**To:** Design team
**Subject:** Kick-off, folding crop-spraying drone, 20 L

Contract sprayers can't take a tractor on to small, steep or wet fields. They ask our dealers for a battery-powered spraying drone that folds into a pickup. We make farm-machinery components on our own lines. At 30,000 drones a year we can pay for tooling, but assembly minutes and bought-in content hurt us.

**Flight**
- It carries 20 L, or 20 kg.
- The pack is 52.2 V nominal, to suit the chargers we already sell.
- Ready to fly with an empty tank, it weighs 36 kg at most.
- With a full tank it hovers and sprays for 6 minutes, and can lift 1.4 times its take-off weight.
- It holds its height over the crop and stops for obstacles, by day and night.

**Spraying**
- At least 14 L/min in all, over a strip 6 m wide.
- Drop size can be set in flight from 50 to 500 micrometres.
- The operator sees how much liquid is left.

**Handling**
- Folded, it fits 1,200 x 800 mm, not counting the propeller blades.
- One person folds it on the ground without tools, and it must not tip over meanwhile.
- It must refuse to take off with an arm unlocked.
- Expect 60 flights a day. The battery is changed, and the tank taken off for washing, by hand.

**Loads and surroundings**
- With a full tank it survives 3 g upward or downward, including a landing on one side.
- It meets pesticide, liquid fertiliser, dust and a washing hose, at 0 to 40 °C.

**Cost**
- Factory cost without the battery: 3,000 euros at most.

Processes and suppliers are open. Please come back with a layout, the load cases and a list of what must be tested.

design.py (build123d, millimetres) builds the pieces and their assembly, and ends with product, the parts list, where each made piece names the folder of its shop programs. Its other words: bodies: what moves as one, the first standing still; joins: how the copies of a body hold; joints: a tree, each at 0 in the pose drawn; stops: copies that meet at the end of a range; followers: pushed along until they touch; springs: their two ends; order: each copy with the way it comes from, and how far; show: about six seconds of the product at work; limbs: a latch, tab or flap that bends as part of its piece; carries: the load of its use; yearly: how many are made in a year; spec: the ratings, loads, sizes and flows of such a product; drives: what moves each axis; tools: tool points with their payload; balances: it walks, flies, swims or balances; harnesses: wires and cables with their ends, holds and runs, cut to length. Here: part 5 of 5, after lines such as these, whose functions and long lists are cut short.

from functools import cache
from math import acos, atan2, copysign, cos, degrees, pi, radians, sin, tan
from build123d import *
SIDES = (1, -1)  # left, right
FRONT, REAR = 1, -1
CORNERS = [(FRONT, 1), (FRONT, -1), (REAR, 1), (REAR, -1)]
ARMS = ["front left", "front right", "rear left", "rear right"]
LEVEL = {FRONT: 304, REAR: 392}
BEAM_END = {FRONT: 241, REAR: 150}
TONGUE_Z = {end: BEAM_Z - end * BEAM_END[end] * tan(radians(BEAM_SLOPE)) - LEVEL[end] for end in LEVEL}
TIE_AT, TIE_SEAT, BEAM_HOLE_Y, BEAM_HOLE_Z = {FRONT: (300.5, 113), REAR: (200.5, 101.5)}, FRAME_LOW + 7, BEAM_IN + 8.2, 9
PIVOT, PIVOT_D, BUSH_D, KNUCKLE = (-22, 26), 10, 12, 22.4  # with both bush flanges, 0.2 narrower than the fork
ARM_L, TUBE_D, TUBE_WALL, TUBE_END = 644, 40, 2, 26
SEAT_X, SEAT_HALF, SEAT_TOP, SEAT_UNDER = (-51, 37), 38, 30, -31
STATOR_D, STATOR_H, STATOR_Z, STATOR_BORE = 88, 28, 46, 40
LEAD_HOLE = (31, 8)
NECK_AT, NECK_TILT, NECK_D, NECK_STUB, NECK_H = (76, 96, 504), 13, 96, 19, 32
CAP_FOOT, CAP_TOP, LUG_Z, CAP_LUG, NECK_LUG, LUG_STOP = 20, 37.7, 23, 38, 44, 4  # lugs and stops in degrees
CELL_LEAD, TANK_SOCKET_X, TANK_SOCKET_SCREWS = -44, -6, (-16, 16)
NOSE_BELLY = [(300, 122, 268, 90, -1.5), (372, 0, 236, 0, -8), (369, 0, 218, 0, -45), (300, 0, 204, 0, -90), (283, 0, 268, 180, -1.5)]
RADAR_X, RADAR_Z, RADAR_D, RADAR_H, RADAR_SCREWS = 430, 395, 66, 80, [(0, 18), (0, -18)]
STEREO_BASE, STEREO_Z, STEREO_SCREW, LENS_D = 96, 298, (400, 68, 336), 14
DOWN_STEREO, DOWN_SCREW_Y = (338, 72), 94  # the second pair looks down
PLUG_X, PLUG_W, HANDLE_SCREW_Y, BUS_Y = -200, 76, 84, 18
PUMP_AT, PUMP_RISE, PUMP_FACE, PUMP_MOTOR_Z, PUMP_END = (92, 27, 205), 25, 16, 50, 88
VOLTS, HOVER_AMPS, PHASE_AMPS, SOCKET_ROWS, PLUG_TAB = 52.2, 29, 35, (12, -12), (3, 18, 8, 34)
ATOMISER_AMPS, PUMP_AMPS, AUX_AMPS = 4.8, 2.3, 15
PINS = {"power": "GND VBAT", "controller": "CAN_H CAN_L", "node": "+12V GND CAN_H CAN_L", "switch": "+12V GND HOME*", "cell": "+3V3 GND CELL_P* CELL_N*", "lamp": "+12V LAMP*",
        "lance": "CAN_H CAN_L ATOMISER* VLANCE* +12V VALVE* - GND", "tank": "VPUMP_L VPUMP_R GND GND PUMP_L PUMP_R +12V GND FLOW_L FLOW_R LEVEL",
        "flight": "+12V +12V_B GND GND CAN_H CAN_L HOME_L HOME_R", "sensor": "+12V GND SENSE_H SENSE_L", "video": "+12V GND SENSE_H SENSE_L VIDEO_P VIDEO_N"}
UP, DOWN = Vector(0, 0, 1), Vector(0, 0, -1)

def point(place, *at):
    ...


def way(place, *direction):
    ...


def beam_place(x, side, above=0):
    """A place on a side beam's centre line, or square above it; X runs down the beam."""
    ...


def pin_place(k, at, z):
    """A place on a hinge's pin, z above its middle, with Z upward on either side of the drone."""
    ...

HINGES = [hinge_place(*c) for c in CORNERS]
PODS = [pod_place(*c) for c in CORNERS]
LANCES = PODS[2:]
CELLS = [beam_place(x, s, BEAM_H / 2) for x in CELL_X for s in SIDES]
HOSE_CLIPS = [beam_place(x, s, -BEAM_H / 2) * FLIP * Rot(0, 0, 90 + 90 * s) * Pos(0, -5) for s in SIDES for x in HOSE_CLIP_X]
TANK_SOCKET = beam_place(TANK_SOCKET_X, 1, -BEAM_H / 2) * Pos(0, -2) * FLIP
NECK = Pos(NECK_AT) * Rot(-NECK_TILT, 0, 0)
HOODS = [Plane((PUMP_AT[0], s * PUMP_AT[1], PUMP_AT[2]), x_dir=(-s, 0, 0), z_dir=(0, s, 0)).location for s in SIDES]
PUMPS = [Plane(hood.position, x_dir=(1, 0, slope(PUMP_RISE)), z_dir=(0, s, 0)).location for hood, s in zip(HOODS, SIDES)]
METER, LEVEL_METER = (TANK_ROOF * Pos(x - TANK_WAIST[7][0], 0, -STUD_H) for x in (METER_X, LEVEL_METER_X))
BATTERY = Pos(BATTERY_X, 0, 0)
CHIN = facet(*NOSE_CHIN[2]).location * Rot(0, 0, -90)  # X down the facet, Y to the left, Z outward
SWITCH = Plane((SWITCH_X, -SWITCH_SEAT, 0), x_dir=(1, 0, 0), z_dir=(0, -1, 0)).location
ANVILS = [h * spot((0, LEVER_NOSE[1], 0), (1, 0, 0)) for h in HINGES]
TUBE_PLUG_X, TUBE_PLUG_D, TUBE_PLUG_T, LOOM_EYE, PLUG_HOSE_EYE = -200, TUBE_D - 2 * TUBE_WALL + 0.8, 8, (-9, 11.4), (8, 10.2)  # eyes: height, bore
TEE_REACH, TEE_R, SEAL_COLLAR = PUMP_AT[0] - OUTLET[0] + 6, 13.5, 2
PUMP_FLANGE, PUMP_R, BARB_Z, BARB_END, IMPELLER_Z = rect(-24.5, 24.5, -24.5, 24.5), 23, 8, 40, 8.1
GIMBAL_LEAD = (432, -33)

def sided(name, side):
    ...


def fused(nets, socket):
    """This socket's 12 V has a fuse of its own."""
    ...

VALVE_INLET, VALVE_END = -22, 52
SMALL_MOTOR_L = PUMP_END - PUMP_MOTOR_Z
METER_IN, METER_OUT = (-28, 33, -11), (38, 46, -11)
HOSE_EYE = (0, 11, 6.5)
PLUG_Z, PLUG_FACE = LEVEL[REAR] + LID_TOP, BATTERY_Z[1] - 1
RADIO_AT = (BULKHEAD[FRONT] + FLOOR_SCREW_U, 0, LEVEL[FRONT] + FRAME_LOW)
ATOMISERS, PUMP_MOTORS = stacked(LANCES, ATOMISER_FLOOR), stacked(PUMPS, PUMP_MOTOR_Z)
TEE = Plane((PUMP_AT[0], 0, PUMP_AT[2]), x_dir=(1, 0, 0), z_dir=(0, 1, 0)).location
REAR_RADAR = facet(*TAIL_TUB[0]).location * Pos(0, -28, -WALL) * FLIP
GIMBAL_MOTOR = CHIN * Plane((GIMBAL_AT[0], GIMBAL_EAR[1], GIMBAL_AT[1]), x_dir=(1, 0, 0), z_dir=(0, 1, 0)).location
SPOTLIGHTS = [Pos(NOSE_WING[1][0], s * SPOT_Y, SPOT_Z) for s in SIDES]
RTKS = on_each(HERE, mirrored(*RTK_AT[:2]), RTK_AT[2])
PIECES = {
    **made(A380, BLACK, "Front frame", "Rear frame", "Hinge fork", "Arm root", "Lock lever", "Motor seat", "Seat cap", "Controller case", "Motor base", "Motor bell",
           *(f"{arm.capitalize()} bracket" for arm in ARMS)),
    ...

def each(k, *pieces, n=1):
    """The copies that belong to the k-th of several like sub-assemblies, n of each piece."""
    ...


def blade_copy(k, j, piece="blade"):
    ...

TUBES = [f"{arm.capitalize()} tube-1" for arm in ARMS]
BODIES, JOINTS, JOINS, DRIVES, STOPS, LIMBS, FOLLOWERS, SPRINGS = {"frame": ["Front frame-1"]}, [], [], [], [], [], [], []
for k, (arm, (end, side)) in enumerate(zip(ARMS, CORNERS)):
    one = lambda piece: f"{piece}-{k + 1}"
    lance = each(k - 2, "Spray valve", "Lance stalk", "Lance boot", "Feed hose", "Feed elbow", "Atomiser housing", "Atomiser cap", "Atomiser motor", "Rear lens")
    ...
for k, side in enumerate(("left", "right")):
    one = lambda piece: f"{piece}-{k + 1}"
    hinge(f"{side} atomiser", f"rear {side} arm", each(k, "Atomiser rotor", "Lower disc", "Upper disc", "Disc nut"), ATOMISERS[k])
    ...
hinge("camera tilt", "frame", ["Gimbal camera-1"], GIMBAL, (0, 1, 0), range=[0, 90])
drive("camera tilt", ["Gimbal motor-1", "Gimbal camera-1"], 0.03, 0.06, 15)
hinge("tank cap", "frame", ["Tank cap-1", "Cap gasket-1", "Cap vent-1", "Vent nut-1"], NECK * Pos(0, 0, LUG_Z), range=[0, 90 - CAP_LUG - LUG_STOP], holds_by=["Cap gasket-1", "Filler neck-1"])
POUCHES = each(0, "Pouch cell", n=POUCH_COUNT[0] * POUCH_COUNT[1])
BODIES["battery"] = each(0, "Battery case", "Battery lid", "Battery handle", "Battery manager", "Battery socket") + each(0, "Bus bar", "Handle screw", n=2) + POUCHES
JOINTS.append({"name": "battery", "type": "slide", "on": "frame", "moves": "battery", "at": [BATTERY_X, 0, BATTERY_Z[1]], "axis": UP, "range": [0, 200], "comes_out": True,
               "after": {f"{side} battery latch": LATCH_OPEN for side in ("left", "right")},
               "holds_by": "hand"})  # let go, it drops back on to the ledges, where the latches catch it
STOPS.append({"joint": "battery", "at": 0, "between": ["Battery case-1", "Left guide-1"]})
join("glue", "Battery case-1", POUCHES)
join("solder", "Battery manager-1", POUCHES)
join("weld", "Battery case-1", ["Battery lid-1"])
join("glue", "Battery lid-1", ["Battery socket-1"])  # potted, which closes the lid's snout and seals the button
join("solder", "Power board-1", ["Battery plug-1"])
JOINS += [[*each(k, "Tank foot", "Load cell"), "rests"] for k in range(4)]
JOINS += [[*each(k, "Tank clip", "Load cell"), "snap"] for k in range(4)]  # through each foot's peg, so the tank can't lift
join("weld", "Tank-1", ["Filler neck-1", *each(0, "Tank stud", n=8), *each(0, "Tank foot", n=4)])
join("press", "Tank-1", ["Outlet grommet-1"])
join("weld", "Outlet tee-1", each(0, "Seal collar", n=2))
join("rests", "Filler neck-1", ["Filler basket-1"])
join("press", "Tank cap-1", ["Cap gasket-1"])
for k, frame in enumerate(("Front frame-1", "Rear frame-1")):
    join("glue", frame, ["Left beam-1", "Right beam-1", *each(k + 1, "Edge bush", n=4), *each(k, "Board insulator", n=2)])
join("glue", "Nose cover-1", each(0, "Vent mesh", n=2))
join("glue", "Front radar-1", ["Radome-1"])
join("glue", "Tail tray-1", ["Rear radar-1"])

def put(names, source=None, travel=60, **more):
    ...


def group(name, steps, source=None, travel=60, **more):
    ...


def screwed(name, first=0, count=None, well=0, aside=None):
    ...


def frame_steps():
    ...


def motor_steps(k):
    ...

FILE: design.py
def lance_steps(k):
    out, up = way(LANCES[k], 1, 0, 0), way(LANCES[k], 0, 0, 1)
    atomiser = [put(each(k, "Atomiser cap")), put(each(k, "Atomiser motor", "Atomiser rotor"), up), *screwed("Small motor screw", 2 * k, 2), put(each(k, "Atomiser housing"), up),
                *screwed("Atomiser screw", 2 * k, 2), put(each(k, "Feed elbow"), out), *group(f"disc {k + 1}", [put(each(k, "Lower disc")), put(each(k, "Upper disc"), up)], -up),
                put(each(k, "Disc nut"), -up)]
    # The valve takes its hose and wires before it goes into the tube
    return [*group(f"valve {k + 1}", [put(each(k, "Spray valve"))], out, 90), *screwed("Valve screw", 2 * k, 2), put(each(k, "Lance stalk"), -up), *screwed("Lance screw", 2 * k + 4, 1, aside=out * -60),
            *screwed("Lance screw", 2 * k + 5, 1, aside=out * 60),
            put(each(k, "Lance boot"), -up, 150), put(each(k, "Feed hose"), in_place="threaded"), *group(f"atomiser {k + 1}", atomiser, -up), *screwed("Neck screw", 2 * k, 2)]


def arm_steps(k):
    h, out, up, pin = HINGES[k], way(HINGES[k], 1, 0, 0), way(PODS[k], 0, 0, 1), way(pin_place(k, PIVOT, 0), 0, 0, 1)
    both = lambda piece: [put(name, way(h, 0, 0, s), 20) for name, s in zip(each(k, piece, n=2), SIDES)]
    boom = [put(each(k, "Arm root")), *both("Pivot bush"), put(each(k, "Lock spring"), out, 80), put(each(k, "Lock anvil"), out, 80),
            put(each(k, "Anvil clip"), way(ANVILS[k], -1, 0, 0), 30), put(TUBES[k], out, 90), *both("Root rivet"), put(each(k, "Tube plug"), out, 220),
            put(each(k, "Arm switch"), path=[way(h, 0, 3, 0), out * -80]), *screwed("Switch screw", k, 1)]
    lock = [put(each(k, "Lock lever")), put(each(k, "Nose pin"), pin), put(each(k, "Arm magnet"), way(h, 0, 1, 0)), *both("Lock link"), put(each(k, "Lever pin"), pin),
            put(each(k + 4, "Pin clip"), way(h, 0, -1, 0), 12)]
    lens = each(k, "Front lens") if k < 2 else each(k - 2, "Rear lens")
    controller = [put(each(k, "Controller case")), put(lens, -up), put(each(k, "Thermal pad"), up), put(each(k, "Controller board"), up), *screwed("Controller screw", 2 * k, 2),
                  put(each(k, "Potting"), in_place="poured")]
    return [*group(f"boom {k + 1}", boom, out), put(each(k, "Pivot bolt"), pin, 75), put(each(k, "Pivot washer"), -pin, 15), put(each(k, "Pivot nut"), -pin, 15),
            put(each(k, "Link spacer"), way(h, 0, -1, 0), 20), *group(f"lock {k + 1}", lock, path=[out * 2, way(h, 0, -30, 0)]),
            put(each(k, "Link pin"), pin, 70), put(each(k, "Pin clip"), -out, 8), put(each(k, "Lock catch"), out, ARM_L),
            put(each(k, "Motor seat"), up), put(each(k, "Seat cap"), -up), *screwed("Clamp screw", 2 * k, 2), put(each(k, "Seat rivet"), up, 20),
            *group(f"motor {k + 1}", motor_steps(k), up), *screwed("Motor screw", 4 * k, 4),
            *([put(each(k, "Rod antenna"), -up), *screwed("Lance screw", 2 * k, 2)] if k < 2 else lance_steps(k - 2)), *group(f"controller {k + 1}", controller, -up)]


def arm_cover_steps(k):
    return [put(each(k, "Controller cover"), way(PODS[k], 0, 0, 1)), *screwed("Cover screw", 4 * k, 4),
            put(each(k, "Left guard"), way(PODS[k], 0, 1, 0)), put(each(k, "Right guard"), way(PODS[k], 0, -1, 0)), *screwed("Guard screw", 2 * k, 2)]


def propeller_steps(k):
    up, washers = way(PODS[k], 0, 0, 1), each(k, "Blade washer", n=4)
    layers = lambda j: [put(each(2 * k + j, "Blade bush")), put(blade_copy(k, j, "spar"), up), put(blade_copy(k, j), up)]  # moulded over one another
    blades = [step for j in range(2) for step in group(f"blade {2 * k + j + 1}", layers(j), up)]
    steps = [put(each(k, "Lower clamp")), put(washers[::2], up), *blades, put(washers[1::2], up), put(each(k, "Blade spring", n=2), up), put(each(k, "Upper clamp"), up),
             put(each(k, "Blade bolt", n=2), up)]  # with threadlocker
    return [*group(f"propeller {k + 1}", steps, up), *screwed("Hub screw", 4 * k, 4)]


def tank_steps():
    neck, below = way(NECK, 0, 0, 1), way(METER, 0, 0, -1)
    steps = [put("Tank-1"), put("Filler neck-1", neck), *(put(each(k, "Tank stud", n=2), source, 20) for k, source in enumerate([(0, 1, 0), (0, -1, 0), below, below])),
             put(each(0, "Tank foot", n=4), way(CELLS[0], 0, 0, -1), 20), put("Level meter-1", below), put("Flow meter-1", below), *screwed("Stud screw", 4, 4), put("Outlet grommet-1", (1, 0, 0), 15)]
    pumps = [put("Outlet tee-1"), *(put(name, (1, 0, 0)) for name in each(0, "Strainer", "Strainer washer", "Strainer plug"))]
    for k, s in enumerate(SIDES):
        out, back = (0, s, 0), (0, -s, 0)
        wet = [put(each(k, "Pump cup")), put(each(k, "Impeller pin"), back), put(each(k, "Casing seal"), back),
               *group(f"impeller {k + 1}", [put(each(k, "Impeller bush")), put(each(k, "Impeller"), out), put(each(k, "Impeller magnet"), out)], back),
               put(each(k, "Thrust washer"), back)]
        dry = [put(each(k, "Pump housing")), put(each(k, "Pump motor", "Pump rotor"), out), *screwed("Small motor screw", 4 + 2 * k, 2), put(each(k, "Drive magnet"), back)]
        pumps += [*(put(name, out) for name in each(k, "Inlet seal", "Seal collar", "Pump casing")), *group(f"wet end {k + 1}", wet, out), *group(f"dry end {k + 1}", dry, out),
                  *screwed("Pump screw", 4 * k, 4)]
    cap = [put("Tank cap-1"), put("Cap gasket-1", -neck), put("Cap vent-1", neck), put("Vent nut-1", -neck)]
    return steps + [*group("pumps", pumps, path=[(32, 0, 0), (0, 0, -60)]), put("Pump hood-1", (0, 1, 0)), put("Pump hood-2", (0, -1, 0)), *screwed("Hood screw"),
                    *screwed("Stud screw", 0, 4), put("Filler basket-1", neck, 80), *group("cap", cap, neck, turn={"at": NECK_AT, "axis": neck, "angle": NECK_LUG + 2})]


def shell_steps():
    chin = way(CHIN, 0, 0, 1)
    gimbal = [put("Gimbal bracket-1"), put(["Gimbal motor-1", "Gimbal camera-1"], (0, 1, 0)), *screwed("Gimbal screw")]
    nose_tray = [put("Nose tray-1"), *group("gimbal", gimbal, chin), *screwed("Chin screw"), put(each(0, "Chin nut", n=2), -chin, 10), put("Down stereo camera-1", UP, 70),
                 *screwed("Sensor screw", 4, 2), *group("flight board", [put("Flight board-1"), put(each(0, "Board damper", n=4), UP, 10)], UP), *screwed("Damper screw")]
    nose_cover = [put("Nose cover-1"), put("Front radar-1", UP), *screwed("Radar screw"), put("Radome-1", UP, 90), put(each(0, "Vent mesh", n=2), UP),
                  put("Front stereo camera-1", path=[(-24, 0, 0), (0, 0, -80)]), put(each(0, "Spotlight", n=2), DOWN), *screwed("Sensor screw", 0, 4)]
    tail_tray = [put("Tail tray-1"), put("Spray board-1", UP, 80), *screwed("Board screw"), put("Rear radar-1", (1, 0, 0))]
    tail_cover = [put("Tail cover-1"), put(each(0, "RTK antenna", n=2), UP), put(each(0, "Antenna nut", n=2), DOWN), put(each(0, "Antenna cap", n=2), UP)]
    return [put(["Front lid-1", "Rear lid-1"], UP), *screwed("Lid screw"), put("Battery plug-1", UP), *screwed("Plug screw"),
            *group("tail tray", tail_tray, (-1, 0, 0)), *screwed("Shell screw", 6, 4), *group("nose tray", nose_tray, path=[(0, 0, -16), (120, 0, 0)]), *screwed("Shell screw", 2, 2),
            *group("tank", tank_steps(), UP, 300), *(put(each(0, "Tank clip", n=4)[k::2], (0, s, 0), 25) for k, s in enumerate(SIDES)),
            *group("tail cover", tail_cover, UP), *screwed("Shell screw", 4, 2),
            *group("nose cover", nose_cover, UP, 100), *screwed("Shell screw", 0, 2), *screwed("Nose screw")]


BATTERY_STEPS = [put("Battery case-1"), *(put(cell, UP, 160) for cell in POUCHES), put("Battery manager-1", UP), put(each(0, "Bus bar", n=2), UP), put("Battery socket-1", DOWN),
                 put("Battery lid-1", UP), put("Battery handle-1", UP), *screwed("Handle screw")]
ORDER = [*frame_steps(), *(step for k in range(4) for step in arm_steps(k)), *shell_steps(), *(step for k in range(4) for step in arm_cover_steps(k) + propeller_steps(k)),
         *group("battery", BATTERY_STEPS, UP, 200)]


# ---------------------------------------------------------------- Wiring and hoses
# VBAT    52.2 V, 120 A in loaded hover and 250 A at most. The pack's manager switches and fuses it, and its button is the stop. Power board -> rear speed controllers, and
#         through the beams -> distribution board -> front speed controllers (AWG10, XT90); each drives its motor by three AWG12 leads and lights its lamp.
#         The pack and the controllers report their current and heat, and the flight board keeps the four together under 230 A.
# VAUX    52.2 V, 15 A, fused 20 A. Power board -> spray board -> VPUMP, fused 3.15 A each, and VLANCE, fused 6.3 A each -> pump and atomiser motors, whose drivers are built in.
# +12V    nose, 2.2 A, made on the distribution board -> flight board -> radar, stereo cameras, radio. Each socket has a fuse.
# +12V_B  nose, 1.7 A, from a second converter -> gimbal, spotlights, front arm switches, fused likewise. Either rail alone keeps the flight processor running.
# +12V    tail, 1.5 A, made on the spray board -> valves, flow and level meters, rear radar, positioning antennas, rear arm switches.
# +3V3    made on each board for its logic; the spray board's also feeds the load cells. CAN joins the flight board, the spray board, the battery and the speed controllers.
# No motor has a brake.

HARNESSES = []
SIGNAL, LIGHT, MEDIUM, HEAVY = "AWG26 PTFE", "AWG22 PTFE", "AWG20 PTFE", "AWG10 silicone"
LANCE_PLUG, BULLETS = (-108, -4, -9), [(-8, 25, -14), (-8, 21.5, -20.5), (-8, 18.5, -27)]  # in the tube's slot over the controller, and under the motor's guard
TO_TIE = {FRONT: 17.5, REAR: 16}  # from a power plug
HOSE = {"kind": "white soft PU hose", "d": 10}


def plug(board, number, copy=1, **more):
    return {"board": f"{board} board-{copy}", "ref": f"J{number}", "keyed": "label and length", **more}


def threaded(board, number, **more):
    """A plug whose housing goes on after its wires are drawn through an arm, a beam or a wall."""
    return plug(board, number, fitted_in_place=True, **more)


def lead(copy, place, at, out, row, by="lead", **more):
    return {"on": copy, "by": by, "at": point(place, *at), "out": way(place, *out), "row": way(place, *row), **more}


def cores(nets, start, end, size, amps, pins=None):
    """Wires from these pins of one end, or from its first ones, to the first pins of the other."""
    colours = iter(["white", "yellow", "blue", "green", "orange"])
    kinds = [(net, "black" if net == "GND" else "red" if net.startswith(("+", "VBAT", "VAUX", "VPUMP", "VLANCE")) else next(colours)) for net in nets]
    return [[net, f"{start}.{pins[k] if pins else k + 1}", f"{end}.{k + 1}", f"{size} {colour}", amps if colour in ("red", "black") else 0.05] for k, (net, colour) in enumerate(kinds)]


def branch(nets, pins, start, end, size, amps):
    return cores([nets.split()[pin - 1] for pin in pins], start, end, size, amps, pins)


def harness(name, after, ends, runs, wires=(), holds=None, **more):
    HARNESSES.append({"name": name, "after": after, "ends": ends, "holds": holds or {}, "runs": runs, "wires": list(wires), **more})


def link(name, after, start, via, end, nets, size=SIGNAL, amps=0.3, holds=None, cover="twisted"):
    harness(name, after, {"a": start, "b": end}, [{"via": ["a", *via, "b"], **({"cover": cover} if cover else {})}], cores(nets.split(), "a", "b", size, amps), holds)


def in_frame(end, side, u, y, z):
    return [end * u, side * y, LEVEL[end] + z]


def tie(end, side, z, u=0):
    return {"tie": f"Tie bracket-{CORNERS.index((end, side)) + 1}", "at": in_frame(end, side, TIE_AT[end][0] + u, TIE_AT[end][1], z), "along": [0, 1, 0]}


def tube_eye(k, eye):
    return {"by": f"Tube plug-{k + 1}", "at": point(PODS[k], TUBE_PLUG_X, 0, eye[0]), "along": way(PODS[k], 1, 0, 0)}


def beam_mouth(end, side, level):
    """The way from a cross frame into a beam: power takes the upper hole, signals the lower."""
    return [in_frame(end, side, BEAM_END[end] + u, BEAM_HOLE_Y, TONGUE_Z[end] + level * BEAM_HOLE_Z) for u in (6, -8)]


def through_beam(side, level):
    return [*beam_mouth(REAR, side, level), *(beam_place(x, side, 7 * level).position for x in (-70, 50, 170)), *beam_mouth(FRONT, side, level)[::-1]]


def tail_floor(side):
    """Signal wires lie low in the rear frame, between the spray board and a beam."""
    return [in_frame(REAR, side, 212, 94, -16), in_frame(REAR, side, 196, 124, -21), *beam_mouth(REAR, side, -1)]


for k, (arm, (end, side), h, pod) in enumerate(zip(ARMS, CORNERS, HINGES, PODS)):
    j, name, after = k % 2, arm.capitalize(), f"@controller {k + 1}"
    on_pod = lambda *points: [point(pod, *p) for p in points]
    rising = way(pod, -0.85, 0, 0.53)
    on_bench = lambda number, **more: plug("Controller", number, k + 1, after=f"Controller board-{k + 1}", **more)
    ends = {"plus": on_bench(1, out=rising), "minus": on_bench(2, out=rising), "can": on_bench(3)}
    holds = {"root": tie(end, side, -8), "tip": tube_eye(k, LOOM_EYE)}
    runs = [["power", TO_TIE[end], "root"], {"via": ["root", 594 if end == FRONT else 604, point(h, -48, -9, 0), point(h, 0, 0, 0) - UP * 6, point(h, 250, 0, 0) - UP * 6, "tip"], "cover": "braid"},
            ["tip", 79, "plus"], ["tip", 79, "minus"], ["tip", 54, "can"]]
    wires = [["GND", "power.1", "minus.1", f"{HEAVY} black", HOVER_AMPS], ["VBAT", "power.2", "plus.1", f"{HEAVY} red", HOVER_AMPS],
             *cores(PINS["controller"].split(), "data", "can", SIGNAL, 0)]
    if end == FRONT:
        ends |= {"power": threaded("Distribution", 3 + j), "data": threaded("Distribution", 5 + j),
                 "radio": lead("Link radio-1", Pos(RADIO_AT), (13, side * 22, -5), (1, 0, 0), (0, 1, 0), "SMA", fitted_in_place=True, keyed="label and length"),
                 "antenna": lead(f"Rod antenna-{k + 1}", pod, (0, 0, SEAT_UNDER), UP, (1, 0, 0))}
        runs += [["data", 90, in_frame(end, side, 316, 70, -14), "root"], ["radio", 130, [350, side * 40, 280], [322, side * 78, 292], "root"],
                 ["tip", 222, *on_pod((-100, 0, -4), (-20, 0, -6)), "antenna"]]
        harness(f"{name} arm", after, ends, runs, wires, holds, cables=[{"kind": "coax", "d": 1.8, "from": "radio", "to": "antenna"}])
    else:
        ends |= {"power": threaded("Power", 5 + j), "data": threaded("Spray", 1 + j, after="@tail tray"),
                 "valve": lead(f"Spray valve-{j + 1}", pod, (-7, 7.5, 0), (-1, 0, 0), UP, "solder", after=f"Spray valve-{j + 1}"),
                 "atomiser": lead(TUBES[k], pod, LANCE_PLUG, (-1, 0, 0), (0, 1, 0), "MR30", mates=f"{name} atomiser.a", fitted_in_place=True)}
        runs += [["data", 62, in_frame(end, side, 218, 78, -6), "root"], ["tip", 199, *on_pod((-100, 11, -6)), "valve"], ["tip", 90, *on_pod((-150, -9, -5)), "atomiser"]]
        feed = branch(sided("lance", side), (4, 8, 3), "data", "atomiser", MEDIUM, ATOMISER_AMPS)
        harness(f"{name} arm", after, ends, runs, wires + feed + branch(sided("lance", side), (5, 6), "data", "valve", LIGHT, 0.35), holds)
        link(f"{name} atomiser", f"@atomiser {j + 1}", lead(TUBES[k], pod, LANCE_PLUG, (1, 0, 0), (0, 1, 0), "MR30", mates=f"{name} arm.atomiser", fitted_in_place=True),
             [278, *on_pod((-20, 0, -12), (-8, 0, -26), (-7, 0, -100), (-6, 0, -135), (-4, 0, -162), (0, 0, -176))],
             lead(f"Atomiser motor-{j + 1}", ATOMISERS[j], (0, 0, SMALL_MOTOR_L), UP, (1, 0, 0)), " ".join(wire[0] for wire in feed), MEDIUM, ATOMISER_AMPS, cover=None)

    for n, (phase, colour, at) in enumerate(zip("ABC", ("red", "yellow", "black"), BULLETS)):
        bullet = lambda out, other: lead(f"Seat cap-{k + 1}", pod, at, (out, 0, 0), UP, "bullet", mates=f"{name} {other} {phase}.b", amps=60, mm2=4)  # 4 mm gold solder bullets
        wire = [[phase, "a.1", "b.1", f"AWG12 silicone {colour}", PHASE_AMPS]]
        winding = lead(f"Motor stator-{k + 1}", pod * Pos(*LEAD_HOLE) * Rot(0, 0, 90 - 120 * n), (2.8, 0, STATOR_Z - 4), DOWN, (1, 0, 0))
        harness(f"{name} phase {phase}", after, {"a": on_bench(4 + n, out=way(pod, 0.8, 0, 0.6)), "b": bullet(-1, "winding")}, [["a", 71 + 3.5 * n, "b"]], wire)
        harness(f"{name} winding {phase}", after, {"a": winding, "b": bullet(1, "phase")}, [["a", 100 + 5 * n, *on_pod((34, 18 - 4 * n, 20), (45, 25 - 5 * n, -2), (32, at[1] - 5, at[2])), "b"]], wire)

    board = threaded("Distribution", 7 + j) if end == FRONT else threaded("Spray", 3 + j, after="@tail tray")
    to_tie, to_switch = (95, 182) if end == FRONT else (75, 204)
    link(f"{name} arm switch", after, board,
         [to_tie, in_frame(end, side, TIE_AT[end][0] - 2, TIE_AT[end][1] - 14, 4), "root", to_switch, point(h, -48, -18, 0) - UP * 6, point(h, 0, -11, 0)],
         lead(f"Arm switch-{k + 1}", h * SWITCH, (-8, 0, -6), (-1, 0, 0), (0, 1, 0), after=f"Arm switch-{k + 1}"), fused(sided("switch", side), board["ref"]), amps=0.02,
         holds={"root": tie(end, side, 4, -4.8)})

for j, side in enumerate(SIDES):
    name, h, pod = ("Left", "Right")[j], HINGES[3 - j], PODS[3 - j]
    harness(f"{name} nose feed", "Link radio-1", {"a": threaded("Power", 3 + j), "b": threaded("Distribution", 1 + j)},
            [["a", TO_TIE[REAR], "rear"], ["rear", 550, *through_beam(side, 1), "front"], ["front", TO_TIE[FRONT], "b"]],
            cores(PINS["power"].split(), "a", "b", HEAVY, HOVER_AMPS), {"rear": tie(REAR, side, 16), "front": tie(FRONT, side, 16)})
    for n, which, socket, length in ((j, "rear", 5 + j, 290), (2 + j, "front", 13 + j, 435)):
        link(f"{name} {which} load cell", "@tail tray", threaded("Spray", socket), [length, *tail_floor(side), point(CELLS[n], CELL_LEAD - 15, 0, -30), point(CELLS[n], CELL_LEAD, 0, -2)],
             lead(f"Load cell-{n + 1}", CELLS[n], (-32, 0, 3), (-1, 0, 0), (0, 1, 0)), sided("cell", side), amps=0.01)
    link(f"{name} positioning antenna", "@tail tray", plug("Spray", 7 + j), [158, [-256, side * 100, 410], [-232, side * 122, 436]],
         lead(f"RTK antenna-{j + 1}", RTKS[j], (0, 0, -10), DOWN, (1, 0, 0)), PINS["node"], amps=0.1)
    link(f"{name} spotlight", "@nose tray", plug("Flight", 7 + j), [104, [410, side * 90, 282]], lead(f"Spotlight-{j + 1}", SPOTLIGHTS[j], (-17, 0, 0), (-1, 0, 0), UP),
         fused(sided("lamp", side), f"J{7 + j}"), amps=0.7)
    harness(f"{name} pump hose", "@pumps", {"a": lead(f"Pump casing-{j + 1}", PUMPS[j], (BARB_END, 0, BARB_Z), (1, 0, 0), UP, "fitting"),
                                            "b": lead("Flow meter-1", METER, (METER_IN[0], side * METER_IN[1], METER_IN[2]), (-1, 0, 0), UP, "fitting")},
            [["a", 56, "b"]], cables=[{**HOSE, "from": "a", "to": "b"}])
    # Each hose crosses the tail in a loop, which pays out as the far arm folds
    clips = {f"clip {n + 1}": {"by": f"Hose clip-{2 * j + n + 1}", "at": point(at, *HOSE_EYE), "along": way(at, 1, 0, 0)} for n, at in enumerate(HOSE_CLIPS[2 * j:2 * j + 2])}
    harness(f"{name} spray hose", f"Spray valve-{2 - j}", {"a": lead("Flow meter-1", METER, (METER_OUT[0], side * METER_OUT[1], METER_OUT[2]), (0, side, 0), UP, "fitting", after="@tank"),
                                            "b": lead(f"Spray valve-{2 - j}", pod, (VALVE_INLET, 0, 0), (-1, 0, 0), UP, "fitting")},
            [["a", 210, [238, side * 105, 250], [195, side * 148, 276], "clip 1", 92, "clip 2", 305, [-15, side * 166, 318], [-140, side * 168, 400], in_frame(REAR, side, 160, 164, 18),
              in_frame(REAR, side, 192, 134, 27), "tail", 826, in_frame(REAR, side, 232 + 16 * j, 0, 16), in_frame(REAR, -side, 208, 108, 3), point(h, -48, -24, 0),
              point(h, 0, 0, 0) + UP * 9, point(h, 250, 0, 0) + UP * 9, "tip", 179, "b"]],
            holds={**clips, "tail": tie(REAR, side, 27), "tip": tube_eye(3 - j, PLUG_HOSE_EYE)}, cables=[{**HOSE, "from": "a", "to": "b"}])

link("Spray supply", "@tail tray", plug("Power", 7), [88, [-246, 14, 396]], plug("Spray", 12), "GND VAUX>VBAT", "AWG14 silicone", AUX_AMPS, cover=None)
link("Battery data", "@tail tray", plug("Spray", 15), [85, [-222, -20, 396]], lead("Battery plug-1", Pos(), (PLUG_X - 5, 0, PLUG_Z), DOWN, (0, 1, 0)), PINS["controller"])
link("Manager data", "Battery socket-1", lead("Battery socket-1", Pos(), (PLUG_X + 10, 0, 443), (1, 0, 0), (0, 1, 0)), [22],
     lead("Battery manager-1", BATTERY, (-41, 0, 443), (-1, 0, 0), (0, 1, 0), "solder"), PINS["controller"])
link("Tail bus", "@tail tray", plug("Spray", 9), [730, *tail_floor(-1)[:2], *through_beam(-1, -1), in_frame(FRONT, -1, 300, 122, 24), in_frame(FRONT, -1, 312, 70, 29)],
     threaded("Distribution", 9), PINS["controller"])
link("Rear radar", "Rear radar-1", plug("Spray", 11), [60], lead("Rear radar-1", REAR_RADAR, (30, 0, 9), UP, (1, 0, 0)), PINS["node"], amps=0.35)
TANK_PINS = fused(PINS["tank"], "J10")
link("Tank socket", "@tail tray", threaded("Spray", 10), [335, *tail_floor(1), beam_place(-60, 1, -4).position], lead("Tank socket-1", TANK_SOCKET, (0, 0, -4), DOWN, (1, 0, 0), pitch=0.8),
     TANK_PINS, LIGHT, PUMP_AMPS, cover="tape")
harness("Tank", "@tank",
        {"plug": lead("Tank socket-1", TANK_SOCKET, (0, 0, 13), UP, (1, 0, 0), "M17 12", amps=3.6), "flow": lead("Flow meter-1", METER, (-19, 0, -11), (-1, 0, 0), (0, 1, 0)),
         "level": lead("Level meter-1", LEVEL_METER, (-13, 0, 2), (-1, 0, 0), (0, 1, 0)),
         **{name: lead(f"Pump motor-{j + 1}", HOODS[j], (side * 18, 0, PUMP_MOTOR_Z + 6), (side, 0, 0), (0, 1, 0)) for j, (name, side) in enumerate(zip(("left", "right"), SIDES))}},
        [{"via": ["plug", 175, [10, 140, 230], [52, 111, 200], "near", 37, "fork"], "cover": "braid"}, ["near", 50, [64, 89, 198], "left"], ["fork", 106, [64, -43, 191], "far", 45, [64, -89, 198], "right"],
         ["fork", 80, [60, 16, 205], [58, 8, 233], "level"], ["fork", 165, [68, 16, 205], [80, 8, 228], [130, 6, 234], "flow"]],
        [wire for end, pins, amps in (("left", (1, 3, 5), PUMP_AMPS), ("right", (2, 4, 6), PUMP_AMPS), ("flow", (7, 8, 9, 10), 0.2), ("level", (7, 8, 11), 0.03))
         for wire in branch(TANK_PINS, pins, "plug", end, LIGHT, amps)],
        {"fork": {"at": [63, 31, 191], "along": [0, 1, 0]},
         **{name: {"tie": f"Pump housing-{j + 1}", "at": [71.8, SIDES[j] * 65, 195.6], "along": [0, 1, 0]} for j, name in enumerate(("near", "far"))}})

link("Flight board supply", "@nose tray", plug("Distribution", 10), [95, [350, 8, 290]], plug("Flight", 1), PINS["flight"], LIGHT, 2, cover=None)
link("Radio", "@nose tray", plug("Flight", 2), [85, [362, -18, 272]], lead("Link radio-1", Pos(RADIO_AT), (13, 0, -8), (1, 0, 0), (0, 1, 0)), fused(PINS["video"], "J2"), amps=0.7)
link("Down stereo camera", "@flight board", plug("Flight", 3), [75, [364, 44, 266]], lead("Down stereo camera-1", Pos(), (DOWN_STEREO[0], 50, NOSE_BELLY[3][2] + 22), UP, (0, 1, 0)),
     fused(PINS["sensor"], "J3"))
link("Gimbal", "@flight board", threaded("Flight", 4), [115, [424, -34, 272], [*GIMBAL_LEAD, 245], [*GIMBAL_LEAD, 224]], lead("Gimbal motor-1", GIMBAL_MOTOR, (-13, 0, 5), (-1, 0, 0), UP),
     fused(PINS["video"], "J4"))
link("Front stereo camera", "@nose tray", plug("Flight", 5), [88, [400, -12, 295]], lead("Front stereo camera-1", Pos(), (436, 0, STEREO_Z), (-1, 0, 0), (0, 1, 0)), fused(PINS["sensor"], "J5"))
link("Front radar", "@nose tray", plug("Flight", 6), [180, [425, 10, 330]], lead("Front radar-1", Pos(), (RADAR_X, 0, RADAR_Z - 4), DOWN, (0, 1, 0)), fused(PINS["sensor"], "J6"), amps=1)


def running(rotors, spray, camera):
    return {**{f"{arm} rotor": rotors for arm in ARMS}, **{f"{side} {unit}": spray for side in ("left", "right") for unit in ("pump", "atomiser")}, "camera tilt": camera}


product = {
    "name": "Folding crop-spraying quadcopter, 20 L",
    "yearly": 30000,
    "pieces": PIECES, "bodies": BODIES, "joins": JOINS, "joints": JOINTS, "stops": STOPS, "limbs": LIMBS, "followers": FOLLOWERS, "springs": SPRINGS,
    "drives": DRIVES, "harnesses": HARNESSES, "order": ORDER,
    "tools": [{"on": "Tank-1", "at": [90, 0, 350], "payload_kg": 20}],
    "balances": True,
    "carries": [{"on": ["Tank-1"], "newtons": 200}],
    "show": [{"move": running(720, 0, 60), "seconds": 2}, {"move": running(2880, 2880, 60), "seconds": 3, "steady": True}],
    "spec": {"grams": 32000, "volts": VOLTS,
             "flows": [{"of": "water", "bar": 2, "bore": 6, "in": point(TEE, 12 - TEE_REACH, 0, 0), "out": point(pump, BARB_END - 2, 0, BARB_Z)} for pump in PUMPS]},
}
